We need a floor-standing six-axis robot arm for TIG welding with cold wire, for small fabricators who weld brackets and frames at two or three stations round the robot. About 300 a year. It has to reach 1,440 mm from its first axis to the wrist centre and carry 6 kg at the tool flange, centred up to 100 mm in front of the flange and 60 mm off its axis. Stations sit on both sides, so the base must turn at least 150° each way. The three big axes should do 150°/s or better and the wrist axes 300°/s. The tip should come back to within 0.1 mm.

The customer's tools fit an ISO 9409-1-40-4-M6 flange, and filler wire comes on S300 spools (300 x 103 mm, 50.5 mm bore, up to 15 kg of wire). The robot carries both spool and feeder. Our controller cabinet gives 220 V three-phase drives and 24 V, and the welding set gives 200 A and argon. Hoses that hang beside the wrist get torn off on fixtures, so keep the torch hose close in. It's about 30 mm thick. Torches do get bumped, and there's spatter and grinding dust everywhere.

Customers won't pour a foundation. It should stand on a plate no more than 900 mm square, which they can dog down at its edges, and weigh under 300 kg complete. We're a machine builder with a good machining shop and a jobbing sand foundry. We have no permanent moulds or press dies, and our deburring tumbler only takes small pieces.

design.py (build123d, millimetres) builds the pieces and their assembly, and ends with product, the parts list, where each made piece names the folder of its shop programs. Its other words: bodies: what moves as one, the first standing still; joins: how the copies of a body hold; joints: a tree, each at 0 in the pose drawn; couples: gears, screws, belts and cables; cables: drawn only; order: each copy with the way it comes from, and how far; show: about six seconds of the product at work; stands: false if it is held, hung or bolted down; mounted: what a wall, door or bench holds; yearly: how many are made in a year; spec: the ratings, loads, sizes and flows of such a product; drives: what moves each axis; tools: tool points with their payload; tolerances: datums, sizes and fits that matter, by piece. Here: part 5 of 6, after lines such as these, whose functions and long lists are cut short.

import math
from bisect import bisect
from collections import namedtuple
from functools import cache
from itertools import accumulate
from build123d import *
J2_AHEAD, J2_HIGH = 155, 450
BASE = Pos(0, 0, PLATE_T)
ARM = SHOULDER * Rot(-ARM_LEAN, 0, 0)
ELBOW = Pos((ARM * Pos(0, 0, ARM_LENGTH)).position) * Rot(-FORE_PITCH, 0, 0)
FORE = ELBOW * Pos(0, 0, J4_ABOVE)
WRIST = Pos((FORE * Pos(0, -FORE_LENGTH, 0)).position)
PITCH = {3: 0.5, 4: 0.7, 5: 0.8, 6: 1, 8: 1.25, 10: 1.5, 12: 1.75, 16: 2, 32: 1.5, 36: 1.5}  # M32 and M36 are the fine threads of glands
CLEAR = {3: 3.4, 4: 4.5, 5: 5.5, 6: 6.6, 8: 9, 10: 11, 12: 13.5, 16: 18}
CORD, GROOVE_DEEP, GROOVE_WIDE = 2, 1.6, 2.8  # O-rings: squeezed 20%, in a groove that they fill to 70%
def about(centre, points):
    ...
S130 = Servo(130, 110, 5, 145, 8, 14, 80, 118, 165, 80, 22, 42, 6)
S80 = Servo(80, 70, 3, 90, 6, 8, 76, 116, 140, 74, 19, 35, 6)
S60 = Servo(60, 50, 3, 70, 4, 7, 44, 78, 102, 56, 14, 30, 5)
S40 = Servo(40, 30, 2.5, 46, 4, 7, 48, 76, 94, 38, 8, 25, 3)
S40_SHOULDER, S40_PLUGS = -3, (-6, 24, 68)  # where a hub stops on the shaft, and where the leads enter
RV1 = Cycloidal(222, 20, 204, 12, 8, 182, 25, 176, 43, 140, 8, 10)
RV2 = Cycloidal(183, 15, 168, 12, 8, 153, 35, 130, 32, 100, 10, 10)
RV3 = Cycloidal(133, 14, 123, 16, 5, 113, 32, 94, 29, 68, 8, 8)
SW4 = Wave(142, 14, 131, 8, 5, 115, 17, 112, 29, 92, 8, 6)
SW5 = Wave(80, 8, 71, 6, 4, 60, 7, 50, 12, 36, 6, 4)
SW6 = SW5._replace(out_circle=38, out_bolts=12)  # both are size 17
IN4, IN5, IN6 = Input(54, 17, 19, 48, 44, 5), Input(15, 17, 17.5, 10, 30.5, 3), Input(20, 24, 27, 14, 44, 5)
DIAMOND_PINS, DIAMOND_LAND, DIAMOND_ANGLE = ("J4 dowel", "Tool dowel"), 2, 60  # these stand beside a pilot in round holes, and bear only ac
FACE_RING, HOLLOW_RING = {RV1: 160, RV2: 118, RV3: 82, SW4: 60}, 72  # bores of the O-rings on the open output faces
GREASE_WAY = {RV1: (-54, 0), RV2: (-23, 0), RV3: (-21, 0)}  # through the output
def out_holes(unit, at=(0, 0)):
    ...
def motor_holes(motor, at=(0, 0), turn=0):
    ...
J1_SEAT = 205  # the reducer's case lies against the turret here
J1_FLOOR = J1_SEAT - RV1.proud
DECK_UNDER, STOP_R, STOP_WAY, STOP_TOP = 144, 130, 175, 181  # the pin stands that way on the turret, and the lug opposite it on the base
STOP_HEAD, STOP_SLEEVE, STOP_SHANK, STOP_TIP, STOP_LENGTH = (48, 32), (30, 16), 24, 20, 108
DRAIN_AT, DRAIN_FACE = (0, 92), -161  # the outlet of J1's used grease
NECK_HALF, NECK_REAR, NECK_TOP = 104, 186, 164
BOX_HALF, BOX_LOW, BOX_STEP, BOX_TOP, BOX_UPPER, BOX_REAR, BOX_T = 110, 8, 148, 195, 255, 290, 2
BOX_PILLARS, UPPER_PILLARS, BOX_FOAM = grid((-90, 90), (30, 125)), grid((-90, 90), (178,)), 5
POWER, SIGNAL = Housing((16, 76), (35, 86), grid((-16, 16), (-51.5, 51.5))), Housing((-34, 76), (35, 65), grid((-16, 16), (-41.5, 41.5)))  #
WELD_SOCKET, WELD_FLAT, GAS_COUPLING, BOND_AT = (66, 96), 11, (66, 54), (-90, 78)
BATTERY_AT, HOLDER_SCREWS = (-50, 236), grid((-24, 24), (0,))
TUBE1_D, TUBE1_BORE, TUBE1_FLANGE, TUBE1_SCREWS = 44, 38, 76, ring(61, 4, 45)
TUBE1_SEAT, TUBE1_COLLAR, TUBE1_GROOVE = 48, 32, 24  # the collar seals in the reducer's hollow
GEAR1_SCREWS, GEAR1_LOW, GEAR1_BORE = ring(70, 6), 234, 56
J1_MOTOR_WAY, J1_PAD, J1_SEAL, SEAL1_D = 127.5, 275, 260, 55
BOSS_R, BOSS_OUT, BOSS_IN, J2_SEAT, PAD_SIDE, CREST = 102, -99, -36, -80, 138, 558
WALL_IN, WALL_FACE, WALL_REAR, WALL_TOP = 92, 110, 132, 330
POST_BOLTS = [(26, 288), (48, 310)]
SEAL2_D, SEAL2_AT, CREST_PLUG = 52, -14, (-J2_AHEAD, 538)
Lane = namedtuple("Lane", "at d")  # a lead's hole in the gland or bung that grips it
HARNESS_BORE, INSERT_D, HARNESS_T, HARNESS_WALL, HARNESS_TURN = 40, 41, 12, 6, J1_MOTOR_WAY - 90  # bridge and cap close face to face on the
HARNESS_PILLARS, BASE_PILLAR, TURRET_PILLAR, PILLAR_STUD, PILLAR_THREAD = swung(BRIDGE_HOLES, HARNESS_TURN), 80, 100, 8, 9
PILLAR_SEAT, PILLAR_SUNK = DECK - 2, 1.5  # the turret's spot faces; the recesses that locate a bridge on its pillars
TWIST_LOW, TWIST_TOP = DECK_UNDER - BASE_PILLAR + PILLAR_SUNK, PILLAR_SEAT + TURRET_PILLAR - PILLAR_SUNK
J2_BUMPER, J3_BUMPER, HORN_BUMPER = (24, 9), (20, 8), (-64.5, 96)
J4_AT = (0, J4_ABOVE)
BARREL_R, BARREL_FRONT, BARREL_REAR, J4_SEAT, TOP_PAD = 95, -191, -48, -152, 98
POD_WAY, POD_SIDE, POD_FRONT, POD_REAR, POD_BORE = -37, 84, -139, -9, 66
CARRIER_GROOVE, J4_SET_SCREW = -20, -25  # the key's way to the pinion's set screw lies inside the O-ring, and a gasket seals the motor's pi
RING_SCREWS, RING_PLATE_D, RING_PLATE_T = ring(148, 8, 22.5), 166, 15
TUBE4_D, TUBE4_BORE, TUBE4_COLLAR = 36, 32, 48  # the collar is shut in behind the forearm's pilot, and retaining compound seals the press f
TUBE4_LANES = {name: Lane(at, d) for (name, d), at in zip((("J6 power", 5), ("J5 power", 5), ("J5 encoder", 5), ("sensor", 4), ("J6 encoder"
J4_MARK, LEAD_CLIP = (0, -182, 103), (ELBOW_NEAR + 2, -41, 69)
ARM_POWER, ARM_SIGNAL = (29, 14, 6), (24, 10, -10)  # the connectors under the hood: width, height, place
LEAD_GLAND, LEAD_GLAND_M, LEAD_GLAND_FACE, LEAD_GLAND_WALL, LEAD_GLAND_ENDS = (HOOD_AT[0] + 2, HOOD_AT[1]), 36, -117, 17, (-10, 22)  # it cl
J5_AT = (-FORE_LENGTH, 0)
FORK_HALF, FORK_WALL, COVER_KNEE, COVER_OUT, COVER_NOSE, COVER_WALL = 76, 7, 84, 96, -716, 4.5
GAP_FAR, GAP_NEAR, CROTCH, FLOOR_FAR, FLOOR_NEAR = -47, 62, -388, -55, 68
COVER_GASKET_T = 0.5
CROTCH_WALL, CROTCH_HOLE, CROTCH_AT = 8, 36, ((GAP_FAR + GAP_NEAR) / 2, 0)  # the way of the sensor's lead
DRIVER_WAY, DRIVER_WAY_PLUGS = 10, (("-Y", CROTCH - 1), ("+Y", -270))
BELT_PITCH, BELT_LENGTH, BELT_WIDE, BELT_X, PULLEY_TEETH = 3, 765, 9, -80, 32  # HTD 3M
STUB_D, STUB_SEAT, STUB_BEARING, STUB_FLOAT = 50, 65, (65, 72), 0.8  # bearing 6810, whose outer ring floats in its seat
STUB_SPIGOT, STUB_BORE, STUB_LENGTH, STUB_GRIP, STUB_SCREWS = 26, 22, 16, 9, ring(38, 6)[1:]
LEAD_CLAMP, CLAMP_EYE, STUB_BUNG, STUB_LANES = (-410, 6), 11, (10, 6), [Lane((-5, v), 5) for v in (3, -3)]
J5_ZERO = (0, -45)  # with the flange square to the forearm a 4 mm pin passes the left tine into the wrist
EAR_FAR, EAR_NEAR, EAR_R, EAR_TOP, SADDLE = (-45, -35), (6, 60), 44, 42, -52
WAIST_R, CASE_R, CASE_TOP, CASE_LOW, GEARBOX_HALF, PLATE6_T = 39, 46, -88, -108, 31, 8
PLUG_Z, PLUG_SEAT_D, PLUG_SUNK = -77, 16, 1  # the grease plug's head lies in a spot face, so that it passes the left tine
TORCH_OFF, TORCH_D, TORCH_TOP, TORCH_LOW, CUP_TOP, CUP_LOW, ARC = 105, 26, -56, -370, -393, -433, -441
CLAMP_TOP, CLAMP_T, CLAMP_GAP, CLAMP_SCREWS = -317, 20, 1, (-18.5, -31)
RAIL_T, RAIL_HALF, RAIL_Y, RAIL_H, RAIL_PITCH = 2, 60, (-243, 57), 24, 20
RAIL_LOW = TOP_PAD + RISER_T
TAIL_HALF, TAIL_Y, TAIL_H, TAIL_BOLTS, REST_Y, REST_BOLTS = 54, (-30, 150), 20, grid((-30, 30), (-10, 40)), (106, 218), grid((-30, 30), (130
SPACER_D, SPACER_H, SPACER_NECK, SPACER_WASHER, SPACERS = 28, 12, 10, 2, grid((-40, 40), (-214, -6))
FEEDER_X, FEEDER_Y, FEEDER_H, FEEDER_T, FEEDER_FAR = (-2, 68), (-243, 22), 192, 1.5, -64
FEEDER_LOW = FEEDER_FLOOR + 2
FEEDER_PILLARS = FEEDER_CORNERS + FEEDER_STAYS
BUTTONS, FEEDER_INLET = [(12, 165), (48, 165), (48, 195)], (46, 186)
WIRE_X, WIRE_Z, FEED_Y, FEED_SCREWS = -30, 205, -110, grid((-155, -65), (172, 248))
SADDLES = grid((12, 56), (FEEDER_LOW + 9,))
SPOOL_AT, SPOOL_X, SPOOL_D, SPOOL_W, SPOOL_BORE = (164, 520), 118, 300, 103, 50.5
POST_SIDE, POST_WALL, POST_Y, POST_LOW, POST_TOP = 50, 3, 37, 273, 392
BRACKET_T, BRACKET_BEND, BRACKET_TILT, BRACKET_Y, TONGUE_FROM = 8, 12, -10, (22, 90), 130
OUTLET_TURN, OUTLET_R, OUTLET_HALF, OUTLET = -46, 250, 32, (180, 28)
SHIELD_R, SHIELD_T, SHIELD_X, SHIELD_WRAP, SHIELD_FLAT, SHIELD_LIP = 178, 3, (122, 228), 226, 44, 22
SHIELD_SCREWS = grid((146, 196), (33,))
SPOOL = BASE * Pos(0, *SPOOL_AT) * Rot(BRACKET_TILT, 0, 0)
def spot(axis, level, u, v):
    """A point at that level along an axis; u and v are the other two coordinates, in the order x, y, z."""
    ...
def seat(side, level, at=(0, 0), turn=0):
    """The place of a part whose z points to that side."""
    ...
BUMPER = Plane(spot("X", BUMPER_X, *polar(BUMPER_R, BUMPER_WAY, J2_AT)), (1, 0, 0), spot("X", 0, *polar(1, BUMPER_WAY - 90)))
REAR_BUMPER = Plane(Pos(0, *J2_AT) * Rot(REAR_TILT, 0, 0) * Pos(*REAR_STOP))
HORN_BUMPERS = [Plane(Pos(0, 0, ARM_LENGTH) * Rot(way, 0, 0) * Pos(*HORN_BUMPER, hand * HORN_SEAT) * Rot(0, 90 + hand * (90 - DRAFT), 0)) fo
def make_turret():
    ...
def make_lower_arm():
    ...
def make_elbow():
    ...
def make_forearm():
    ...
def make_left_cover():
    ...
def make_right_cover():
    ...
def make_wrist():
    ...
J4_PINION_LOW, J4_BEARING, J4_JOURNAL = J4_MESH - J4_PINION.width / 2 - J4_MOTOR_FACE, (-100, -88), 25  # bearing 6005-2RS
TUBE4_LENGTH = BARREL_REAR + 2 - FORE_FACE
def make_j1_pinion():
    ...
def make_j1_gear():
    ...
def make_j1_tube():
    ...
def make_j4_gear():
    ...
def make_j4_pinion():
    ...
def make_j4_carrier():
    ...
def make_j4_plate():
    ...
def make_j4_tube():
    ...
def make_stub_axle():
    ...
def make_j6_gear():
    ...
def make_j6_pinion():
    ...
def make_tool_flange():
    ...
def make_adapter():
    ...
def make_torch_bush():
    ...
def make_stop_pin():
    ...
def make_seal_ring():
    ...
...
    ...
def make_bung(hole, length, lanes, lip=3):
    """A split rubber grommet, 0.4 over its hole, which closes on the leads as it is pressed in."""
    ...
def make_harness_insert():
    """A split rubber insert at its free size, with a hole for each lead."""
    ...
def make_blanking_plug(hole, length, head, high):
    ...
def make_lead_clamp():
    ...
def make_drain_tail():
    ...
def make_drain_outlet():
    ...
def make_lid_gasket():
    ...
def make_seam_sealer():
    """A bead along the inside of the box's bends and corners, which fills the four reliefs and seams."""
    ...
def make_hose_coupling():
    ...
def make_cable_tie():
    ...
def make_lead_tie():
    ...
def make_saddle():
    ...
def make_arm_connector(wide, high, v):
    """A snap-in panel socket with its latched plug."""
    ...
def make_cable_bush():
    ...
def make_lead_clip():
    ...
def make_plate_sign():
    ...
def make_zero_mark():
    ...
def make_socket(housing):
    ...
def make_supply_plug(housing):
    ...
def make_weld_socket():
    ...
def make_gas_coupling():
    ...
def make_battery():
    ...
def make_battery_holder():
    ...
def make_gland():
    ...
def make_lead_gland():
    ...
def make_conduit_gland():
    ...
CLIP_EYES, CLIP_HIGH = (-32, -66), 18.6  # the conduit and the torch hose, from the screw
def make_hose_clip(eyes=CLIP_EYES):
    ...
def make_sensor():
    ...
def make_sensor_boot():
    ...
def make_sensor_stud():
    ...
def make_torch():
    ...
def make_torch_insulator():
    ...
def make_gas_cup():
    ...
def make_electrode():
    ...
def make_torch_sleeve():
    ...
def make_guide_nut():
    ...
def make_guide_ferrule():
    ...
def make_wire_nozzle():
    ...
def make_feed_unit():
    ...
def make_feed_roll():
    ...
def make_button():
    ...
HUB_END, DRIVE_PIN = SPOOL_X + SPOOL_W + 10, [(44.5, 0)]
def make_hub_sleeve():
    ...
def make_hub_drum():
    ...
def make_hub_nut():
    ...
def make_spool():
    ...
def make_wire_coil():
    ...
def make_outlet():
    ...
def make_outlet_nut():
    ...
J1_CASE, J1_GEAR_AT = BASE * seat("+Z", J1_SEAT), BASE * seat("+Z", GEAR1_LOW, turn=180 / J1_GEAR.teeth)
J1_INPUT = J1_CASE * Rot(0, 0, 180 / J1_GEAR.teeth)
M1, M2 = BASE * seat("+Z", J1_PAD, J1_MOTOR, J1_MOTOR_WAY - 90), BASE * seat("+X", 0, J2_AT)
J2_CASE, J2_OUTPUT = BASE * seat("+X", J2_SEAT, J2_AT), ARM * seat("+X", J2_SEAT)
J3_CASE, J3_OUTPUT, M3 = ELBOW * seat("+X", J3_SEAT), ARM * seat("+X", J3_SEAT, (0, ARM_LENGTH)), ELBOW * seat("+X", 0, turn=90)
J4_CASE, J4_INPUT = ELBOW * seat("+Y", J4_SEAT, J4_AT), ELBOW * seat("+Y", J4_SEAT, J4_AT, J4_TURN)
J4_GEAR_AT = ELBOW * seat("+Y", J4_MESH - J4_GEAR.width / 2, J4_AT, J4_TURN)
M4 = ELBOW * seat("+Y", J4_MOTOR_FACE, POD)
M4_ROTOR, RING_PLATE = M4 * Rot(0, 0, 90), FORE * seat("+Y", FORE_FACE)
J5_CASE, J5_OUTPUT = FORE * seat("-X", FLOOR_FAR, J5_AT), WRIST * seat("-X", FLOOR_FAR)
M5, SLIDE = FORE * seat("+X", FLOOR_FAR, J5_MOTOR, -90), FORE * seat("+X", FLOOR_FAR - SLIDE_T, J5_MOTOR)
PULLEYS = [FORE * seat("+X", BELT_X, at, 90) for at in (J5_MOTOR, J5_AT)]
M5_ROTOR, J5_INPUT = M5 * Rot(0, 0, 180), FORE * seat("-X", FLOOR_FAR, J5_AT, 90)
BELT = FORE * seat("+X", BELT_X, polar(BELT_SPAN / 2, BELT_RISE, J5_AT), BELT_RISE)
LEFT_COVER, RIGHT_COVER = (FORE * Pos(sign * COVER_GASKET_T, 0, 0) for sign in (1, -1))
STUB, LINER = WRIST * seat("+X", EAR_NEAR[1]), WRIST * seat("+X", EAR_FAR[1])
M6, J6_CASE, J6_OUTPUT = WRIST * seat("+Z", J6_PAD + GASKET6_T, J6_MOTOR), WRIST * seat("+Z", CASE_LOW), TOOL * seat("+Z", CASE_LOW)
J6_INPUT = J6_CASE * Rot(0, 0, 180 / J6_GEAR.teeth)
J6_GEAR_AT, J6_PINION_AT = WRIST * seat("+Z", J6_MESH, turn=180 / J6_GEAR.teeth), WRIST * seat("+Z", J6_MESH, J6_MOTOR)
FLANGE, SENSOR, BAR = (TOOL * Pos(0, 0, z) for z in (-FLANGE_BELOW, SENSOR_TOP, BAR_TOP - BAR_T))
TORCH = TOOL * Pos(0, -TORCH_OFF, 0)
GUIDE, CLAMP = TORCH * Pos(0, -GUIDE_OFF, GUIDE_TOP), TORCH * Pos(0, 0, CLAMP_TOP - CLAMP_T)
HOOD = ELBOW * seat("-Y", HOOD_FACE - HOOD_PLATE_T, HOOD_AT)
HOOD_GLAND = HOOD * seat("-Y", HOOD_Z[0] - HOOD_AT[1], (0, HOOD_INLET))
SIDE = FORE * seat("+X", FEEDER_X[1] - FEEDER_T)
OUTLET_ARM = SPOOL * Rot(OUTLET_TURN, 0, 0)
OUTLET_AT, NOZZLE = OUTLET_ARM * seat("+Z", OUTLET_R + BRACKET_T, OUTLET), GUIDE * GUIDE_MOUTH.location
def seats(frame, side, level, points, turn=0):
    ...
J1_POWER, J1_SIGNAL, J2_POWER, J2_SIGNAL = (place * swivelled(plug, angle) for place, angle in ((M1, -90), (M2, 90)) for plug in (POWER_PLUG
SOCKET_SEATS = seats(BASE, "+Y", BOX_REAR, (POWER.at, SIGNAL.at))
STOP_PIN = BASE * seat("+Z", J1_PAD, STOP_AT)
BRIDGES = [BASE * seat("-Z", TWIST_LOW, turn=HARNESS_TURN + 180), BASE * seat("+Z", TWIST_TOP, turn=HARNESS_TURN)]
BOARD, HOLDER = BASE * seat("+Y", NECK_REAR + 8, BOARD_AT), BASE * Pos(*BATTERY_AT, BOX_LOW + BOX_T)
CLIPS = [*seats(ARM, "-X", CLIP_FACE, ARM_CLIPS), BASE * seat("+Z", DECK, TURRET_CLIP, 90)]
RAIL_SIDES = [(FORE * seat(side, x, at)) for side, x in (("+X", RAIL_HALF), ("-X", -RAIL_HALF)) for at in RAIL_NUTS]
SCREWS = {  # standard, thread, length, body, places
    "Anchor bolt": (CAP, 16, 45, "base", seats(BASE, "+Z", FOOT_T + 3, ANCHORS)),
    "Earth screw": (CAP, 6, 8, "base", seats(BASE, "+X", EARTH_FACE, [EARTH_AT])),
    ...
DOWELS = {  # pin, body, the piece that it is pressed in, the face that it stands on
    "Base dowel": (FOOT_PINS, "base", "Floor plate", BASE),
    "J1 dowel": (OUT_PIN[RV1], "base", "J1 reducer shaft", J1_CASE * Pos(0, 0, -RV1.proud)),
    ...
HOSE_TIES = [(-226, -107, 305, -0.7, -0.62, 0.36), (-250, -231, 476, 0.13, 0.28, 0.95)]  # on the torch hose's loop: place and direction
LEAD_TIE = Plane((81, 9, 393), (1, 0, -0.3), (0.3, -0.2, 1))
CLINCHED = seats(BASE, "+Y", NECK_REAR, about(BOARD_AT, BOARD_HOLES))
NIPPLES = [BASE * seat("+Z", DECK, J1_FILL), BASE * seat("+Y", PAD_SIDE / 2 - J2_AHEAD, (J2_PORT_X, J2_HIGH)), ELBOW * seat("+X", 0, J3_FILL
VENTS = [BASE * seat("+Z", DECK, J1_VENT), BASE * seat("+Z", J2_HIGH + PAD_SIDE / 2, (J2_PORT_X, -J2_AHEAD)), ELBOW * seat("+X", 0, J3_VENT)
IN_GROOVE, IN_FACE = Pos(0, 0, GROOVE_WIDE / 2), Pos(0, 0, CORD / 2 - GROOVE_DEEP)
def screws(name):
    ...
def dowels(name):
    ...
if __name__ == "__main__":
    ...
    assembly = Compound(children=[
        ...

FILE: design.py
        BASE * Pos(0, 0, DECK_UNDER) * make_j1_tube(),  # J1 cable tube-1
        BASE * Pos(0, 0, DECK_UNDER + TUBE1_GROOVE) * IN_GROOVE * make_o_ring(TUBE1_SEAT),  # Tube O-ring-1
        BASE * Pos(0, 0, J1_FLOOR) * IN_FACE * make_face_ring(FACE_RING[RV1]),  # J1 face O-ring-1
        BASE * Pos(0, 0, J1_FLOOR) * IN_FACE * make_face_ring(HOLLOW_RING),  # Hollow O-ring-1
        BASE * seat("-Z", DECK_UNDER, GREASE_WAY[RV1]) * make_drain_tail(),  # Drain tail-1
        BASE * seat("-X", DRAIN_FACE, DRAIN_AT) * make_drain_outlet(),  # Drain outlet-1
        BASE * make_connector_box(),  # Connector box-1
        BASE * make_box_lid(),  # Box lid-1
        BASE * make_seam_sealer(),  # Seam sealer-1
        BASE * make_lid_gasket(),  # Lid gasket-1
        *[at * make_pillar(5, BOX_UPPER - NECK_REAR - 2 * BOX_T) for at in seats(BASE, "+Y", NECK_REAR + BOX_T, UPPER_PILLARS)],  # Upper pillar
        BASE * seat("+X", BOX_HALF, RATING_AT) * make_rating_plate(),  # Rating plate-1
        BASE * Pos(290, 0, 0) * make_plate_sign(),  # Plate sign-1
        *[at * make_pillar(5, BOX_REAR - NECK_REAR - 2 * BOX_T, 12) for at in seats(BASE, "+Y", NECK_REAR + BOX_T, BOX_PILLARS)],  # Box pillar
        *[at * make_ring(3, 4.2, 8) for at in CLINCHED],  # Board standoff
        BOARD * make_battery_board(),  # Battery board-1
        HOLDER * make_battery_holder(),  # Battery holder-1
        *[at * make_nut(4) for at in seats(HOLDER, "+Z", 2, HOLDER_SCREWS)],  # Battery nut
        HOLDER * make_battery(),  # Battery-1
        SOCKET_SEATS[0] * make_socket(POWER),  # Socket-1
        SOCKET_SEATS[1] * make_socket(SIGNAL),  # Signal socket-1
        SOCKET_SEATS[0] * make_supply_plug(POWER),  # Supply plug-1
        SOCKET_SEATS[1] * make_supply_plug(SIGNAL),  # Signal plug-1
        *[at * make_nut(4) for at in seats(BASE, "-Y", BOX_REAR - BOX_T, LID_HOLES)],  # Socket nut
        BASE * seat("+Y", BOX_REAR, WELD_SOCKET) * make_weld_socket(),  # Welding socket-1
        BASE * seat("-Y", BOX_REAR - BOX_T, WELD_SOCKET) * make_nut(24),  # Welding socket nut-1
        BASE * seat("+Y", BOX_REAR, GAS_COUPLING) * make_gas_coupling(),  # Gas coupling-1
        BASE * seat("-Y", BOX_REAR - BOX_T, GAS_COUPLING) * make_nut(16),  # Coupling nut-1
        J1_CASE * make_cycloidal_case(RV1),  # J1 reducer case-1
        J1_CASE * make_cycloidal_output(RV1, 84),  # J1 reducer shaft-1
        J1_INPUT * make_centre_input(),  # J1 reducer input-1
        J1_CASE * Pos(0, 0, CASE_GROOVE) * IN_GROOVE * make_o_ring(RV1.spigot),  # J1 O-ring-1
        J1_GEAR_AT * make_j1_gear(),  # J1 gear-1
        BASE * make_turret(),  # Turret-1
        STOP_PIN * make_stop_pin(),  # J1 stop pin-1
        STOP_PIN * Pos(0, 0, -STOP_LENGTH) * make_ring(STOP_TIP - 0.5, *STOP_SLEEVE),  # J1 stop sleeve-1
        BASE * seat("+X", BOSS_IN + 3, CREST_PLUG) * make_plug(10),  # Crest plug-1
        BASE * Pos(0, 0, J1_SEAL) * make_ring(TUBE1_D, SEAL1_D, 8),  # J1 seal-1
        BASE * Pos(0, 0, J1_SEAL + 8.2) * make_cable_bush(),  # Cable bush-1
        *[at * make_pillar(6, BASE_PILLAR, PILLAR_STUD) for at in seats(BASE, "-Z", DECK_UNDER, HARNESS_PILLARS)],  # Base pillar
        *[at * make_pillar(6, TURRET_PILLAR, PILLAR_STUD) for at in seats(BASE, "+Z", PILLAR_SEAT, HARNESS_PILLARS)],  # Turret pillar
        *[at * make_harness_bridge() for at in BRIDGES],  # Harness bridge
        *[at * Rot(0, 0, 180) * make_harness_cap() for at in BRIDGES],  # Harness cap
        *[BASE * Pos(0, 0, z) * make_harness_insert() for z in (TWIST_LOW - HARNESS_T, TWIST_TOP)],  # Harness insert
        M1 * Pos(0, 0, -S130.pilot_h - 1) * make_ring(92, S130.pilot - 1, 1.25),  # Motor gasket-1
        M1 * make_j1_pinion(),  # J1 pinion-1
        M1 * make_stator(S130),  # J1 stator-1
        M1 * make_rotor(S130),  # J1 rotor-1
        M1 * make_brake(S130),  # J1 brake-1
        M1 * make_encoder(S130),  # J1 encoder-1
        J1_POWER * make_angle_plug(*POWER_PLUG),  # J1 power plug-1
        J1_SIGNAL * make_angle_plug(*ENCODER_PLUG),  # J1 encoder plug-1
        J2_CASE * make_cycloidal_case(RV2),  # J2 reducer case-1
        J2_OUTPUT * make_cycloidal_output(RV2, INPUT_D[S130]),  # J2 reducer output-1
        M2 * make_input_gear(S130),  # J2 input gear-1
        J2_CASE * Pos(0, 0, CASE_GROOVE) * IN_GROOVE * make_o_ring(RV2.spigot),  # J2 O-ring-1
        M2 * make_seal_ring(),  # J2 seal ring-1
        M2 * Pos(0, 0, SEAL2_AT) * make_ring(INPUT_D[S130], SEAL2_D, 7),  # J2 seal-1
        M2 * make_stator(S130),  # J2 stator-1
        M2 * make_rotor(S130),  # J2 rotor-1
        M2 * make_brake(S130),  # J2 brake-1
        M2 * make_encoder(S130),  # J2 encoder-1
        J2_POWER * make_angle_plug(*POWER_PLUG),  # J2 power plug-1
        J2_SIGNAL * make_angle_plug(*ENCODER_PLUG),  # J2 encoder plug-1
        BASE * make_cable_guard(),  # Cable guard-1
        *[BASE * face.location * make_bumper(*J2_BUMPER) for face in (BUMPER, REAR_BUMPER)],  # J2 bumper
        BASE * Pos(BOSS_OUT + 13, -J2_AHEAD, CREST) * make_zero_mark(),  # Zero mark-1
        *[at * make_grease_nipple() for at in NIPPLES],  # Grease nipple
        *[at * make_plug(6) for at in VENTS],  # Vent plug
        BASE * make_spool_post(),  # Spool post-1
        *[at * make_ring(10.5, 20, 2) for at in seats(BASE, "+X", WALL_FACE + POST_SIDE, POST_BOLTS)],  # Washer
        SPOOL * seat("+X", HUB_END) * make_ring(10.5, 30, 2.5),  # Hub washer-1
        *[at * make_ring(CLEAR[10], 16, POST_SIDE - 2 * POST_WALL) for at in seats(BASE, "+X", WALL_FACE + POST_WALL, POST_BOLTS)],  # Post sleeve
        SPOOL * make_spool_bracket(),  # Spool bracket-1
        SPOOL * seat("+X", WALL_FACE) * make_spindle(),  # Spindle-1
        SPOOL * make_hub_sleeve(),  # Hub sleeve-1
        SPOOL * make_hub_drum(),  # Hub drum-1
        SPOOL * make_hub_nut(),  # Hub nut-1
        SPOOL * make_spool(),  # Spool-1
        SPOOL * make_wire_coil(),  # Filler wire-1
        SPOOL * make_spool_shield(),  # Spool shield-1
        *[at * make_nut(5) for at in seats(SPOOL, "+Z", SHIELD_R + BRACKET_T, SHIELD_SCREWS)],  # Shield nut
        OUTLET_AT * make_outlet(),  # Conduit holder-1
        OUTLET_ARM * seat("-Z", OUTLET_R, OUTLET) * make_outlet_nut(),  # Holder nut-1
        ARM * make_lower_arm(),  # Lower arm-1
        *[at * make_hose_clip() for at in CLIPS[::2]],  # Hose clip
        CLIPS[1] * make_hose_clip(CLIP_EYES[1:]),  # Upper clip-1
        CLIPS[2] * seat("+Y", 0, (CLIP_EYES[0], CLIP_HIGH)) * make_hose_coupling(),  # Hose coupling-1
        *[BASE * Plane(tie[:3], z_dir=tie[3:]).location * make_cable_tie() for tie in HOSE_TIES],  # Cable tie
        BASE * LEAD_TIE.location * make_lead_tie(),  # Lead tie-1
        *[ARM * face.location * make_bumper(*J3_BUMPER) for face in HORN_BUMPERS],  # J3 bumper
        J2_OUTPUT * Pos(0, 0, -RV2.proud) * IN_FACE * make_face_ring(FACE_RING[RV2]),  # J2 face O-ring-1
        J3_OUTPUT * Pos(0, 0, -RV3.proud) * IN_FACE * make_face_ring(FACE_RING[RV3]),  # J3 face O-ring-1
        J3_CASE * make_cycloidal_case(RV3),  # J3 reducer case-1
        J3_OUTPUT * make_cycloidal_output(RV3, INPUT_D[S80]),  # J3 reducer output-1
        M3 * make_input_gear(S80),  # J3 input gear-1
        J3_CASE * Pos(0, 0, CASE_GROOVE) * IN_GROOVE * make_o_ring(RV3.spigot),  # J3 O-ring-1
        M3 * Pos(0, 0, -12) * make_ring(INPUT_D[S80], S80.pilot, 8),  # J3 seal-1
        ELBOW * make_elbow(),  # Elbow-1
        M3 * make_stator(S80),  # J3 stator-1
        M3 * make_rotor(S80),  # J3 rotor-1
        M3 * make_brake(S80),  # J3 brake-1
        M3 * make_encoder(S80),  # J3 encoder-1
        M3 * make_motor_plugs(S80),  # J3 plugs-1
        J4_CASE * make_j4_case(),  # J4 reducer case-1
        J4_CASE * Pos(0, 0, CASE_GROOVE) * IN_GROOVE * make_o_ring(SW4.spigot),  # J4 O-ring-1
        J4_CASE * make_j4_output(),  # J4 reducer output-1
        J4_INPUT * make_j4_generator(),  # J4 wave generator-1
        J4_GEAR_AT * make_j4_gear(),  # J4 gear-1
        M4_ROTOR * make_j4_pinion(),  # J4 pinion-1
        M4 * make_j4_carrier(),  # J4 motor carrier-1
        M4 * Pos(0, 0, CARRIER_GROOVE) * IN_GROOVE * make_o_ring(POD_BORE),  # Carrier O-ring-1

        M4 * Pos(0, 0, -S60.pilot_h - 1) * make_ring(42, S60.pilot - 1, 1.25),  # J4 gasket-1
        M4 * Pos(0, 0, J4_BEARING[0]) * make_ring(25, 32, 12),  # Pinion bearing inner-1
        M4 * Pos(0, 0, J4_BEARING[0]) * make_ring(32.1, 47, 12),  # Pinion bearing outer-1
        M4 * make_stator(S60),  # J4 stator-1
        M4_ROTOR * make_rotor(S60),  # J4 rotor-1
        M4 * make_brake(S60),  # J4 brake-1
        M4 * make_encoder(S60),  # J4 encoder-1
        M4 * make_motor_plugs(S60),  # J4 plugs-1
        ELBOW * seat("+Y", BARREL_REAR - 8, J4_AT) * make_ring(TUBE4_D, 47, 7),  # J4 seal-1
        RING_PLATE * make_j4_plate(),  # J4 output plate-1
        J4_CASE * Pos(0, 0, -SW4.proud) * IN_FACE * make_face_ring(FACE_RING[SW4]),  # J4 face O-ring-1
        RING_PLATE * make_j4_tube(),  # J4 cable tube-1
        RING_PLATE * seat("+Z", TUBE4_LENGTH) * make_grommet(TUBE4_BORE),  # Tube grommet-1
        RING_PLATE * seat("-Z", -6) * make_bung(TUBE4_BORE, 12, TUBE4_LANES.values()),  # Tube bung-1
        ELBOW * seat("-Z", J4_MARK[2], J4_MARK[:2]) * make_zero_mark(),  # Zero mark-2
        ELBOW * seat("+X", LEAD_CLIP[0], LEAD_CLIP[1:]) * make_lead_clip(),  # Lead clip-1
        HOOD * make_hood(),  # Cable hood-1
        HOOD * make_hood_plate(),  # Hood plate-1
        HOOD * make_arm_connector(*ARM_POWER),  # Arm power connector-1
        HOOD * make_arm_connector(*ARM_SIGNAL),  # Arm signal connector-1
        HOOD_GLAND * make_conduit_gland(),  # Conduit gland-1
        ELBOW * seat("+Y", LEAD_GLAND_FACE, LEAD_GLAND) * make_lead_gland(),  # Lead gland-1
        FORE * make_forearm(),  # Forearm-1
        LEFT_COVER * make_left_cover(),  # Left cover-1
        RIGHT_COVER * make_right_cover(),  # Right cover-1
        *[FORE * seat("+X", x) * make_cover_gasket() for x in (FORK_HALF, -FORK_HALF - COVER_GASKET_T)],  # Cover gasket
        FORE * seat("-Y", CROTCH, CROTCH_AT) * make_bung(CROTCH_HOLE, CROTCH_WALL, [Lane((0, 0), 4)]),  # Crotch bung-1
        *[at * make_blanking_plug(DRIVER_WAY, 8, 5, 6) for side, y in DRIVER_WAY_PLUGS for at in seats(FORE, side, y, RING_SCREWS[1:3])],  # Way plug
        FORE * seat("+X", FLOOR_NEAR, *about(J5_AT, [J5_ZERO])) * make_blanking_plug(4, 5, 7, 1),  # Zero plug-1
        FORE * seat("+X", FLOOR_NEAR, LEAD_CLAMP) * make_lead_clamp(),  # Lead clamp-1
        J5_CASE * make_wave_case(SW5, IN5),  # J5 reducer case-1
        J5_OUTPUT * make_wave_output(SW5),  # J5 reducer output-1
        J5_INPUT * make_wave_generator(IN5),  # J5 wave generator-1
        SLIDE * make_motor_plate(),  # Motor plate-1
        PULLEYS[0] * make_pulley(S40, FLOOR_FAR + S40_SHOULDER - BELT_X),  # Pulley-1
        PULLEYS[1] * make_pulley(IN5, FLOOR_FAR - IN5.shoulder - BELT_X),  # Reducer pulley-1
        PULLEYS[1] * seat("-Z", -6) * make_ring(4.3, 12, 1),  # Pulley washer-1
        BELT * make_belt(),  # Belt-1
        M5 * make_stator(S40),  # J5 stator-1
        M5_ROTOR * make_rotor(S40),  # J5 rotor-1
        M5 * make_brake(S40),  # J5 brake-1
        M5 * make_encoder(S40),  # J5 encoder-1
        M5 * make_motor_plugs(S40),  # J5 plugs-1
        WRIST * make_wrist(),  # Wrist-1
        STUB * make_stub_axle(),  # Stub axle-1
        WRIST * seat("+X", STUB_BEARING[0]) * make_wrist_bearing(outer=False),  # Wrist bearing inner-1
        WRIST * seat("+X", STUB_BEARING[0]) * make_wrist_bearing(outer=True),  # Wrist bearing outer-1
        STUB * Pos(0, 0, STUB_BUNG[0]) * make_bung(STUB_BORE, STUB_BUNG[1], STUB_LANES, lip=0),  # Stub bung-1
        *[at * make_blanking_plug(4.2, 3.5, 7, 1) for at in seats(WRIST, "-X", EAR_NEAR[0], out_holes(SW5))],  # Wrist plug
        LINER * make_liner(),  # Wrist liner-1
        WRIST * Pos(0, 0, EAR_TOP) * make_ear_cap(),  # Ear cap-1
        M6 * make_stator(S40),  # J6 stator-1
        M6 * make_rotor(S40),  # J6 rotor-1
        M6 * make_brake(S40),  # J6 brake-1
        M6 * make_encoder(S40),  # J6 encoder-1
        M6 * make_motor_plugs(S40),  # J6 plugs-1
        M6 * make_flange_gasket(),  # J6 gasket-1
        J6_PINION_AT * make_j6_pinion(),  # J6 pinion-1
        J6_GEAR_AT * make_j6_gear(),  # J6 gear-1
        J6_CASE * make_wave_case(SW6, IN6),  # J6 reducer case-1
        J6_OUTPUT * make_wave_output(SW6),  # J6 reducer output-1
        J6_INPUT * make_wave_generator(IN6),  # J6 wave generator-1
        WRIST * Pos(0, 0, CASE_LOW - PLATE6_T) * make_gear_plate(),  # Gear plate-1
        WRIST * seat("+X", EAR_NEAR[1] - PLUG_SUNK, (0, PLUG_Z)) * make_plug(10),  # Grease plug-1
        FLANGE * make_tool_flange(),  # Tool flange-1
        SENSOR * make_adapter(),  # Sensor adapter-1
        SENSOR * make_sensor(),  # Collision sensor-1
        SENSOR * make_sensor_boot(),  # Sensor boot-1
        SENSOR * make_sensor_stud(),  # Sensor stud-1
        BAR * make_torch_bar(),  # Torch bar-1
        BAR * Pos(0, -TORCH_OFF, 0) * make_torch_bush(),  # Torch bush-1
        TORCH * make_torch(),  # Torch-1
        TORCH * make_torch_insulator(),  # Torch insulator-1
        TORCH * make_gas_cup(),  # Gas cup-1
        TORCH * make_electrode(),  # Electrode-1
        TORCH * make_torch_sleeve(),  # Torch sleeve-1
        CLAMP * make_clamp_cap(),  # Clamp cap-1
        CLAMP * Pos(0, 0, CLAMP_T) * Rot(0, 180, 0) * make_clamp_back(),  # Clamp back-1
        GUIDE * make_wire_guide(),  # Wire guide-1
        GUIDE * make_guide_nut(),  # Guide nut-1
        GUIDE * make_guide_ferrule(),  # Guide ferrule-1
        NOZZLE * make_wire_nozzle(),  # Wire nozzle-1
        FORE * make_riser(),  # Riser-1
        FORE * make_rail(),  # Rail-1
        *[at * Rot(180, 0, 0) * Pos(0, 0, 2 * RAIL_T) * make_clinch_nut() for at in RAIL_SIDES],  # Rail nut
        FORE * make_deck(),  # Deck-1
        FORE * make_tail(),  # Tail-1
        FORE * make_hose_rest(),  # Hose rest-1
        *[at * make_nut(5) for at in seats(FORE, "-Z", RAIL_LOW - RAIL_T, TAIL_BOLTS + REST_BOLTS)],  # Tail nut
        *[at * make_spacer() for at in seats(FORE, "+Z", RAIL_LOW + RAIL_H, SPACERS)],  # Insulator
        *[at * make_ring(6.4, 18, SPACER_WASHER) for at in seats(FORE, "-Z", RAIL_LOW + RAIL_H - RAIL_T, SPACERS)],  # Insulating washer
        *[at * make_nut(6) for at in seats(FORE, "+Z", FEEDER_LOW, SPACERS[:2]) + seats(FORE, "+Z", FEEDER_LOW + FEEDER_T, SPACERS[2:])],  # Feeder nut
        FORE * make_feeder_floor(),  # Feeder floor-1
        FORE * make_feeder_case(),  # Feeder case-1
        SIDE * make_feeder_side(),  # Feeder side-1
        FORE * make_feeder_shroud(),  # Feeder shroud-1
        *[at * make_pillar(4, FEEDER_X[1] - FEEDER_X[0] - 2 * FEEDER_T) for at in seats(FORE, "+X", FEEDER_X[0] + FEEDER_T, FEEDER_PILLARS)],  # Case pillar
        *[at * make_pillar(4, FEEDER_X[0] - FEEDER_FAR - FEEDER_T) for at in seats(FORE, "-X", FEEDER_X[0], SHROUD_PILLARS)],  # Shroud pillar
        FORE * make_feed_unit(),  # Feed unit-1
        FORE * make_feed_roll(),  # Feed roll-1
        *[at * make_button() for at in seats(FORE, "-Y", FEEDER_Y[0], BUTTONS)],  # Inching button
        *[at * make_saddle() for at in seats(FORE, "+Y", FEEDER_Y[0] + FEEDER_T, SADDLES)],  # Lead saddle
        FORE * seat("+Y", FEEDER_Y[1], FEEDER_INLET) * make_gland(),  # Feeder gland-1
        FORE * seat("-Y", FEEDER_Y[1] - FEEDER_T, FEEDER_INLET) * make_nut(16),  # Gland nut-1
        *screws("Anchor bolt"),  # Anchor bolt
        *screws("Earth screw"),  # Earth screw
        *screws("J1 output screw"),  # J1 output screw
        *screws("J1 tube screw"),  # J1 tube screw
        *screws("Base bridge screw"),  # Base bridge screw
        *screws("Base harness screw"),  # Base harness screw
        *screws("Board screw"),  # Board screw
        *screws("Lid screw"),  # Lid screw
        *screws("Socket screw"),  # Socket screw
        *screws("Bond screw"),  # Bond screw
        *screws("Holder screw"),  # Holder screw
        *screws("J1 case screw"),  # J1 case screw
        *screws("J1 gear screw"),  # J1 gear screw
        *screws("J1 pinion screw"),  # J1 pinion screw
        *screws("J1 motor screw"),  # J1 motor screw
        *screws("J2 case screw"),  # J2 case screw
        *screws("J2 input screw"),  # J2 input screw
        *screws("J2 motor screw"),  # J2 motor screw
        *screws("Turret clip screw"),  # Turret clip screw
        *screws("Turret bridge screw"),  # Turret bridge screw
        *screws("Turret harness screw"),  # Turret harness screw
        *screws("Guard screw"),  # Guard screw
        *screws("Post bolt"),  # Post bolt
        *screws("Spindle bolt"),  # Spindle bolt
        *screws("Hub bolt"),  # Hub bolt
        *screws("Shield screw"),  # Shield screw
        *screws("J2 output screw"),  # J2 output screw
        *screws("J3 output screw"),  # J3 output screw
        *screws("Clip screw"),  # Clip screw
        *screws("J3 case screw"),  # J3 case screw
        *screws("J3 input screw"),  # J3 input screw
        *screws("J3 motor screw"),  # J3 motor screw
        *screws("J4 case screw"),  # J4 case screw
        *screws("J4 gear screw"),  # J4 gear screw
        *screws("J4 pinion screw"),  # J4 pinion screw
        *screws("J4 motor screw"),  # J4 motor screw
        *screws("Carrier screw"),  # Carrier screw
        *screws("Hood screw"),  # Hood screw
        *screws("Riser screw"),  # Riser screw
        *screws("Tail screw"),  # Tail screw
        *screws("Deck screw"),  # Deck screw
        *screws("Feeder bolt"),  # Feeder bolt
        *screws("Feed unit screw"),  # Feed unit screw
        *screws("Case screw"),  # Case screw
        *screws("Side screw"),  # Side screw
        *screws("J4 output screw"),  # J4 output screw
        *screws("Ring screw"),  # Ring screw
        *screws("J5 case screw"),  # J5 case screw
        *screws("J5 motor screw"),  # J5 motor screw
        *screws("Motor plate screw"),  # Motor plate screw
        *screws("Motor pulley screw"),  # Motor pulley screw
        *screws("Reducer pulley screw"),  # Reducer pulley screw
        *screws("Cover screw"),  # Cover screw
        *screws("J5 output screw"),  # J5 output screw
        *screws("Stub screw"),  # Stub screw
        *screws("Liner screw"),  # Liner screw
        *screws("J6 motor screw"),  # J6 motor screw
        *screws("Cap screw"),  # Cap screw
        *screws("J6 pinion screw"),  # J6 pinion screw
        *screws("J6 gear screw"),  # J6 gear screw
        *screws("J6 case screw"),  # J6 case screw
        *screws("Gear plate screw"),  # Gear plate screw
        *screws("Flange screw"),  # Flange screw
        *screws("Adapter screw"),  # Adapter screw
        *screws("Sensor screw"),  # Sensor screw
        *screws("Bar screw"),  # Bar screw
        *screws("Clamp screw"),  # Clamp screw
        *screws("Torch screw"),  # Torch screw
        *screws("Pillar screw"),  # Pillar screw
        *screws("Saddle screw"),  # Saddle screw
        *screws("Drain plug"),  # Drain plug
        *screws("Base plug"),  # Base plug
        *screws("Turret plug"),  # Turret plug
        *screws("Tine plug"),  # Tine plug
        *screws("Stop screw"),  # Stop screw
        *screws("Lead clamp screw"),  # Lead clamp screw
        *screws("Stay screw"),  # Stay screw
        *dowels("Base dowel"),  # Base dowel
        *dowels("J1 dowel"),  # J1 dowel
        *dowels("J2 dowel"),  # J2 dowel
        *dowels("J3 dowel"),  # J3 dowel
        *dowels("J4 dowel"),  # J4 dowel
        *dowels("Ring dowel"),  # Ring dowel
        *dowels("J5 dowel"),  # J5 dowel
        *dowels("J6 dowel"),  # J6 dowel
        *dowels("Gear plate dowel"),  # Gear plate dowel
        *dowels("Tool dowel"),  # Tool dowel
        *dowels("Sensor dowel"),  # Sensor dowel
    ])


# ================================================================ the product
ORANGE, BLACK, GREY, WHITE = "#fb8a22 paint", "#26282b paint", "#4a4e52 paint", "#ecebe6 paint"
IRON, CAST_AL, BAR_AL, STEEL, SHEET, GEAR_STEEL = "ductile iron", "aluminium A356", "aluminium 6061-T6", "mild steel S235", "steel DC01", "case-hardening steel 16MnCr5"


def thread(d, start, end, male=False, pitch=None):
    return {"male": male, "d": d, "pitch": pitch or PITCH[d], "from": list(start), "to": list(end)}


def threads(axis, d, start, end, points=((0, 0),), **more):
    return [thread(d, spot(axis, start, *at), spot(axis, end, *at), **more) for at in points]


def made(folder, material, finish):
    return {"folder": folder, "material": material, "finish": finish}


def bought(name, finish, grams, material="steel", **more):
    return {"bought": name, "finish": finish, "material": material, "grams": grams, **more}


def servo(joint, m, name, grams):
    """A motor's frame with its windings, its rotor, brake, encoder and plugs."""
    name = f"AC servo motor {name} 220 V with keyed shaft, shaft seal, 24 V brake and 23-bit absolute encoder"
    parts = {"stator": bought(name, "#1d1e20 paint" if m is S130 else "aluminium", 0.55 * grams, threads=threads("Z", m.screw, 0, m.plate, motor_holes(m)) if m is S40 else []),
             "rotor": bought(name, "steel", 0.22 * grams, threads=threads("Z", 6, -m.shaft_l, 16 - m.shaft_l) if m in INPUT_D else []),
             "brake": bought(name, "#1d1e20 paint" if m is S130 else "#35373a paint", 0.17 * grams), "encoder": bought(name, "#26272a plastic" if m is S130 else "#404144 plastic", 0.04 * grams, "PA6")}
    if m is S130:
        parts |= {"power plug": bought(name, "#3b3d38 paint", 130, "aluminium"), "encoder plug": bought(name, "aluminium", 50, "aluminium")}
    else:
        parts["plugs"] = bought(name, "black plastic", 6 if m is S40 else 25, "PA6")
    return {f"{joint} {part}": piece for part, piece in parts.items()}


def reducer(joint, u, name, parts, grams, depth, input_threads=()):
    tapped_holes = [[], threads("Z", u.out_bolt, -u.proud, depth - u.proud, out_holes(u)), list(input_threads)]
    return {f"{joint} {part}": bought(name, "steel", g, threads=t) for part, g, t in zip(parts, grams, tapped_holes)}


def lip_seal(size):
    return bought(f"radial lip seal {size}", "black rubber", 12, "rubber NBR")


def pillar(m, length, stud=0):
    return bought(f"hexagon spacer M{m} x {length:g}", "zinc steel", round(length * m * m / 55),
                  threads=threads("Z", m, length, length - 12) + (threads("Z", m, 0, -stud, male=True) if stud else threads("Z", m, 0, 12)))


CYCLOIDAL_PARTS, WAVE_PARTS = ("reducer case", "reducer output", "input gear"), ("reducer case", "reducer output", "wave generator")
TORCH_NAME, SENSOR_NAME, FEED_NAME, HUB_NAME = "gas-cooled TIG machine torch 200 A", "torch collision sensor 24 V", "wire feed unit with gear motor 24 V 40 W", "spool hub 50 mm with friction brake"
POWER_POLES, SIGNAL_POLES = "size 16B, modular, 9 poles of 40 A, 29 of 10 A and earth, 250 V", "size 10B, 42 poles and screen, 10 A"
PIECES = {
    "Floor plate": made("floor_plate", STEEL, "#57585b paint"), "Base": made("base", IRON, ORANGE), "Turret": made("turret", IRON, ORANGE), "Lower arm": made("lower_arm", IRON, ORANGE),
    "Elbow": made("elbow", CAST_AL, ORANGE), "Forearm": made("forearm", CAST_AL, ORANGE), "Left cover": made("left_cover", CAST_AL, ORANGE), "Right cover": made("right_cover", CAST_AL, ORANGE),
    "Wrist": made("wrist", CAST_AL, GREY), "Cable hood": made("hood", BAR_AL, ORANGE),
    "J1 pinion": made("j1_pinion", GEAR_STEEL, "steel"), "J1 gear": made("j1_gear", GEAR_STEEL, "steel"), "J1 cable tube": made("j1_tube", "steel C45", "blackened steel"),
    "J4 pinion": made("j4_pinion", GEAR_STEEL, "steel"), "J4 gear": made("j4_gear", GEAR_STEEL, "steel"), "J4 motor carrier": made("j4_carrier", BAR_AL, ORANGE),
    "J4 output plate": made("j4_plate", BAR_AL, "aluminium"), "J4 cable tube": made("j4_tube", "steel C45", "blackened steel"), "Stub axle": made("stub_axle", "steel C45", "blackened steel"),
    "J6 pinion": made("j6_pinion", "alloy steel 42CrMo4", "steel"), "J6 gear": made("j6_gear", "alloy steel 42CrMo4", "steel"), "Gear plate": made("gear_plate", BAR_AL, BLACK),
    "Tool flange": made("tool_flange", "stainless steel 303", "stainless steel"), "Sensor adapter": made("adapter", BAR_AL, "aluminium"), "Torch bar": made("torch_bar", BAR_AL, "aluminium"),
    "Clamp cap": made("clamp_cap", BAR_AL, "aluminium"), "Clamp back": made("clamp_back", BAR_AL, "aluminium"), "Wire guide": made("wire_guide", "brass C260", "brass"),
    "Wrist liner": made("liner", "acetal (POM)", "black plastic"), "Ear cap": made("ear_cap", SHEET, BLACK), "Motor plate": made("motor_plate", STEEL, "zinc steel"),
    "Connector box": made("connector_box", SHEET, ORANGE), "Box lid": made("box_lid", SHEET, ORANGE), "Rating plate": made("rating_plate", "aluminium 5052-H32", "#9a9c9f paint"),
    "Battery board": made("battery_board", "FR4", "green plastic"), "Cable guard": made("cable_guard", STEEL, ORANGE),
    "Spool post": made("spool_post", STEEL, WHITE), "Spool bracket": made("spool_bracket", STEEL, WHITE), "Spindle": made("spindle", "free-cutting steel 11SMnPb30", "zinc steel"),
    "Spool shield": made("spool_shield", "PC", "clear"), "Insulator": made("spacer", "acetal (POM)", "white plastic"),
    "Riser": made("riser", STEEL, BLACK), "Rail": made("rail", SHEET, BLACK), "Deck": made("deck", SHEET, BLACK), "Tail": made("tail", SHEET, BLACK), "Hose rest": made("hose_rest", SHEET, BLACK),
    "Feeder floor": made("feeder_floor", SHEET, BLACK), "Feeder case": made("feeder_case", SHEET, "#3a3e42 paint"), "Feeder side": made("feeder_side", SHEET, "#3a3e42 paint"),
    "Feeder shroud": made("feeder_shroud", SHEET, BLACK), "Hood plate": made("hood_plate", SHEET, ORANGE), "Torch bush": made("torch_bush", "phenolic laminate", "black plastic"),
    "J1 stop pin": made("stop_pin", "structural steel S355", "blackened steel"), "J2 seal ring": made("seal_ring", BAR_AL, "aluminium"),
    "Cover gasket": made("cover_gasket", "card", "#8a6a45 plastic"), "Harness bridge": made("harness_bridge", BAR_AL, "aluminium"), "Harness cap": made("harness_cap", BAR_AL, "aluminium"),
    **servo("J1", S130, "1.5 kW", 8200), **servo("J2", S130, "2 kW", 8200), **servo("J3", S80, "750 W", 3000), **servo("J4", S60, "200 W", 1300),
    **servo("J5", S40, "100 W", 620), **servo("J6", S40, "100 W", 620),
    **reducer("J1", RV1, "hollow cycloidal reducer RV-50C 32.54:1 with main bearings", ("reducer case", "reducer shaft", "reducer input"), (4300, 9500, 600), 20,
              threads("Z", 5, GEAR1_LOW - J1_SEAT, GEAR1_LOW - J1_SEAT - 12, GEAR1_SCREWS)),
    **reducer("J2", RV2, "cycloidal reducer RV-60N 121:1 with main bearings", CYCLOIDAL_PARTS, (3300, 5400, 350), 20),
    **reducer("J3", RV3, "cycloidal reducer RV-25N 126:1 with main bearings", CYCLOIDAL_PARTS, (1450, 2350, 200), 20),
    **reducer("J4", SW4, "hollow strain wave reducer size 32 50:1 with keyed input shaft and crossed roller bearing", WAVE_PARTS, (1400, 1300, 450), 13),
    **reducer("J5", SW5, "strain wave reducer size 17 100:1 with keyed input shaft in two sealed ball bearings, and crossed roller bearing", WAVE_PARTS, (400, 170, 65), 9,
              threads("Z", 4, IN5.end, IN5.end - 10)),
    **reducer("J6", SW6, "strain wave reducer size 17 50:1 with keyed input shaft and crossed roller bearing", WAVE_PARTS, (450, 170, 120), 9),
    **{f"{name} O-ring": {"bought": f"ORING {d - 2 * GROOVE_DEEP:g}x{CORD}"}
       for name, d in (("J1", RV1.spigot), ("J2", RV2.spigot), ("J3", RV3.spigot), ("J4", SW4.spigot), ("Tube", TUBE1_SEAT), ("Carrier", POD_BORE))},
    **{f"{name} O-ring": {"bought": f"ORING {bore}x{CORD}"} for name, bore in (("J1 face", FACE_RING[RV1]), ("J2 face", FACE_RING[RV2]), ("J3 face", FACE_RING[RV3]), ("J4 face", FACE_RING[SW4]), ("Hollow", HOLLOW_RING))},
    **{name: bought(f"hardened diamond locating pin {pin.d} p6 x {pin.length}", "steel", 2.3) if name in DIAMOND_PINS else {"bought": f"ISO2338 {pin.d}x{pin.length}"} for name, (pin, *_) in DOWELS.items()},
    "J6 gasket": bought("oil-proof paper gasket 40 x 40 x 0.5, bore 30", "#4f6f58 plastic", 0.4, "card"),
    "Lid gasket": bought("self-adhesive EPDM foam strip 5 x 5", "black rubber", 4, "foam"), "Seam sealer": bought("polyurethane seam sealer, painted over", ORANGE, 14, "TPU"),
    "J1 stop sleeve": bought("polyurethane buffer sleeve 19.5 x 30 x 16", "black rubber", 8, "TPU"),
    "Drain tail": bought("hose tail M10 for a 6 mm bore", "brass", 12, "brass", threads=threads("Z", 10, 0, -8, male=True)),
    "Drain outlet": bought("bulkhead hose tail M10 with screw cap", "brass", 20, "brass", threads=threads("Z", 10, 0, -11, male=True)),
    "Motor gasket": bought("flat gasket 92 x 109 x 1.25", "black rubber", 4, "rubber NBR"), "Cable bush": bought("push-in cable bush for a 55 bore", "black rubber", 17, "rubber NBR"),
    "J1 seal": lip_seal("44 x 55 x 8"), "J2 seal": lip_seal("36 x 52 x 7"), "J3 seal": lip_seal("30 x 70 x 8"), "J4 seal": lip_seal("36 x 47 x 7"),
    "Pinion bearing inner": {"bought": "BEARING 6005"}, "Pinion bearing outer": {"bought": "BEARING 6005"},
    "Wrist bearing inner": bought("ball bearing 6810-2RS", "steel", 20), "Wrist bearing outer": bought("ball bearing 6810-2RS", "steel", 32),
    "Pulley": bought("timing pulley HTD 3M 32 teeth, bore 8 with keyway", "aluminium", 30, "aluminium", threads=threads("Y", 4, 9, 4, PULLEY_SCREW)),
    "Reducer pulley": bought("timing pulley HTD 3M 32 teeth, bore 10 with keyway", "aluminium", 21, "aluminium"),
    "Pulley washer": bought("large washer ISO 7093 4.3 x 12 x 1", "zinc steel", 0.8), "Hub washer": bought("large washer ISO 7093 10.5 x 30 x 2.5", "zinc steel", 12),
    "Belt": bought("timing belt HTD 765-3M-9", "black rubber", 17, "rubber CR"),
    "Anchor washer": {"bought": "ISO7089 M16", "finish": "blackened steel"}, "Washer": {"bought": "ISO7089 M10"}, "Shield nut": {"bought": "ISO7040 M5"}, "Tail nut": {"bought": "ISO7040 M5"},
    "Feeder nut": {"bought": "ISO7040 M6"}, "Socket nut": {"bought": "ISO10511 M4"}, "Battery nut": {"bought": "ISO10511 M4"}, "Rail nut": {"bought": "CLINCH M5"},
    "Insulating washer": bought("insulating washer 6.4 x 18 x 2", "white plastic", 0.6, "PA6"), "Board standoff": {"bought": "STANDOFF M3x8"},
    "Box pillar": pillar(5, BOX_REAR - NECK_REAR - 2 * BOX_T, 12), "Upper pillar": pillar(5, BOX_UPPER - NECK_REAR - 2 * BOX_T),
    "Base pillar": pillar(6, BASE_PILLAR, PILLAR_STUD), "Turret pillar": pillar(6, TURRET_PILLAR, PILLAR_STUD),
    "Harness insert": bought("split clamp insert for a 40 bore and ten leads, 70 Shore A", "black rubber", 12, "rubber NBR"),
    "Case pillar": pillar(4, FEEDER_X[1] - FEEDER_X[0] - 2 * FEEDER_T), "Shroud pillar": pillar(4, FEEDER_X[0] - FEEDER_FAR - FEEDER_T),
    "Battery": bought("encoder battery pack 3.6 V 5 Ah with protection and plug", "blue plastic", 45, "PVC"), "Battery holder": bought("spring clip for a battery pack 30 x 15", "black plastic", 6, "PA6"),
    "Socket": bought(f"keyed panel socket {POWER_POLES}", "aluminium", 240, "aluminium"), "Supply plug": bought(f"keyed hood plug {POWER_POLES}", "aluminium", 310, "aluminium"),
    "Signal socket": bought(f"keyed panel socket {SIGNAL_POLES}", "aluminium", 180, "aluminium"), "Signal plug": bought(f"keyed hood plug {SIGNAL_POLES}", "aluminium", 240, "aluminium"),
    "Arm power connector": bought("keyed snap-in panel connector, 36 poles, 250 V 8 A", "black plastic", 20, "PA6"),
    "Arm signal connector": bought("keyed snap-in panel connector, 36 poles, 50 V 3 A", "white plastic", 11, "PA6"),
    "Hose coupling": bought("insulated in-line TIG coupling 35-50 with gas passage, 315 A", "black plastic", 150, "PA6"),
    "Cable tie": bought("cable tie 4.8 mm", "white plastic", 1, "PA6"), "Lead tie": bought("cable tie 3.6 mm", "white plastic", 0.4, "PA6"),
    "Lead saddle": bought("cable tie saddle with M4 insert", "white plastic", 1.5, "PA6", threads=threads("Z", 4, 0, 6)),
    "Welding socket": bought("insulated welding panel socket 35-50, 315 A", "black plastic", 90, "PA6", threads=threads("Z", 24, 0, -22, male=True, pitch=1.5)),
    "Welding socket nut": bought("panel nut M24 x 1.5", "black plastic", 4, "PA6", threads=threads("Z", 24, 0, 6, pitch=1.5)),
    "Gas coupling": bought("bulkhead gas coupling M16 with hose tail", "brass", 55, "brass", threads=threads("Z", 16, 0, -10, male=True, pitch=1.5)),
    "Wire nozzle": bought("wire nozzle M5, bore 1.2", "copper", 2, "copper", threads=threads("Z", 5, 0, -5, male=True)),

    "J2 bumper": bought("polyurethane buffer 24 x 9 with M6 stud", "black rubber", 8, "TPU", threads=threads("Z", 6, 0, -10, male=True)),
    "J3 bumper": bought("polyurethane buffer 20 x 8 with M6 stud", "black rubber", 6, "TPU", threads=threads("Z", 6, 0, -10, male=True)),
    "Zero mark": bought("self-adhesive zero mark 24 x 16", "aluminium", 4, "aluminium"),
    "Plate sign": bought("self-adhesive sign 120 x 60, printed: dog down before work, 4 x 5 kN at the corners", "#f0c020 paint", 19, "aluminium"),
    "Post sleeve": bought("steel spacer sleeve 16 x 11 x 44", "zinc steel", 36),
    "J4 gasket": bought("flat gasket 42 x 49 x 1.25", "black rubber", 0.8, "rubber NBR"), "Lead clamp": bought("screw-on clamp for two 5 mm leads", "white plastic", 2, "PA6"),
    "Tube bung": bought("split grommet for a 32 hole and five leads", "black rubber", 13, "rubber NBR"), "Stub bung": bought("split grommet for a 22 hole and two leads", "black rubber", 2.5, "rubber NBR"),
    "Crotch bung": bought("split grommet for a 36 hole and one lead", "black rubber", 14, "rubber NBR"),
    **{f"{name} plug": bought(f"rubber blanking plug for a {hole:g} hole", "black rubber", grams, "rubber NBR") for name, hole, grams in (("Way", DRIVER_WAY, 0.9), ("Wrist", 4.2, 0.1), ("Zero", 4, 0.1))},
    "Tube grommet": bought("rubber sleeve grommet for a 32 hole", "black rubber", 4, "rubber NBR"),
    "Lead clip": bought("self-adhesive cable clip", "white plastic", 2, "PA6"),
    "Grease nipple": bought("grease nipple DIN 71412 M6", "zinc steel", 3, threads=threads("Z", 6, 0, -5, male=True)),
    "Grease plug": bought("screw plug M10 with seal", "zinc steel", 5, threads=threads("Z", 10, 0, -5, male=True)),
    "Crest plug": bought("screw plug M10 with seal", ORANGE, 5, threads=threads("Z", 10, 0, -5, male=True)),
    "Vent plug": bought("screw plug M6 with seal", "zinc steel", 2, threads=threads("Z", 6, 0, -5, male=True)),
    "Hose clip": bought("twin hose clip 31 with straps that open, on a steel rail", "#e8e8e4 paint", 55),
    "Upper clip": bought("single hose clip 31 with a strap that opens, on a steel rail", "#e8e8e4 paint", 42),
    "Conduit gland": bought("conduit gland M32 x 1.5 for 31 mm conduit", "black plastic", 10, "PA6", threads=threads("Z", 32, 0, -8, male=True)),
    "Lead gland": bought("cable gland M36 x 1.5, IP66, with an insert for ten leads", "black plastic", 34, "PA6", threads=threads("Z", LEAD_GLAND_M, 0, LEAD_GLAND_ENDS[0], male=True)),
    "Feeder gland": bought("cable gland M16", "chrome", 22, "brass", threads=threads("Z", 16, 0, -9, male=True, pitch=1.5)),
    **{name: bought("lock nut M16 x 1.5", "chrome", 6, "brass", threads=threads("Z", 16, 0, 5, pitch=1.5)) for name in ("Gland nut", "Coupling nut")},
    "Collision sensor": bought(SENSOR_NAME, "aluminium", 360, "aluminium"), "Sensor boot": bought(SENSOR_NAME, "black rubber", 13, "rubber NBR"), "Sensor stud": bought(SENSOR_NAME, "steel", 155),
    "Torch": bought(TORCH_NAME, "black plastic", 480, "copper"), "Torch insulator": bought(TORCH_NAME, "white plastic", 20, "PTFE"), "Gas cup": bought(TORCH_NAME, "#e2a9bd plastic", 14, "ceramic"),
    "Electrode": bought(TORCH_NAME, "steel", 2, "tungsten"), "Torch sleeve": bought("leather torch sleeve", "#53585b plastic", 50, "leather"),
    "Guide nut": bought("wire conduit coupling", "brass", 18, "brass"), "Guide ferrule": bought("wire conduit coupling", "aluminium", 8, "aluminium"),
    "Feed unit": bought(FEED_NAME, "#303235 paint", 1500, "aluminium", threads=threads("X", 5, FEEDER_X[0], FEEDER_X[0] - 12, FEED_SCREWS)), "Feed roll": bought(FEED_NAME, "steel", 90),
    "Inching button": bought("snap-in push button 12 mm 24 V", "#55595d plastic", 5, "PA6"),
    "Hub sleeve": bought(HUB_NAME, "black plastic", 60, "PA6"), "Hub drum": bought(HUB_NAME, "black plastic", 180, "PA6", threads=threads("X", 50, HUB_END - 1, SPOOL_X + SPOOL_W - 4, male=True, pitch=3)),
    "Hub nut": bought("spool hub nut M50 x 3", "black plastic", 12, "PA6", threads=threads("X", 50, SPOOL_X + SPOOL_W, HUB_END - 2, pitch=3)),
    "Spool": bought("wire spool S300 ISO 544", "#3c3e42 plastic", 750, "PS"), "Filler wire": bought("copper-coated filler wire 1.0 mm", "copper", 5000),
    "Conduit holder": bought("wire conduit holder M16", "black plastic", 20, "PA6", threads=threads("Z", 16, 0, -22, male=True, pitch=1.5)),
    "Holder nut": bought("flanged nut M16 x 1.5", "black plastic", 16, "PA6", threads=threads("Z", 16, 0, 14, pitch=1.5)),
    **{name: {"bought": f"{standard} M{m}x{length}", "finish": "blackened steel" if name in ("Anchor bolt", "J5 output screw", "Stay screw", "Deck screw", "Clamp screw") else ORANGE if name in ("Ring screw", "J2 case screw", "J3 case screw", "Carrier screw") else "zinc steel"}
       for name, (standard, m, length, _, _) in SCREWS.items()}}
COUNT = {"Post sleeve": 2, "Zero mark": 2, "Anchor washer": 4, "Box pillar": 4, "Board standoff": 4, "Upper pillar": 2, "Socket nut": 8, "Battery nut": 2, "Grease nipple": 4, "Vent plug": 4, "Washer": 2, "Shield nut": 2, "Hose clip": 2,
         "J2 bumper": 2, "J3 bumper": 2, "Cover gasket": 2, "Way plug": 4, "Wrist plug": SW5.out_bolts, "Cable tie": len(HOSE_TIES), "Lead saddle": 2, "Base dowel": 2,
         "Base pillar": 2, "Turret pillar": 2, "Harness bridge": 2, "Harness cap": 2, "Harness insert": 2,
         "Tail nut": 6, "Rail nut": len(RAIL_SIDES), "Insulator": 4, "Insulating washer": 4, "Feeder nut": 4, "Case pillar": len(FEEDER_PILLARS), "Shroud pillar": 2, "Inching button": len(BUTTONS), **{name: len(row[4]) for name, row in SCREWS.items()}}
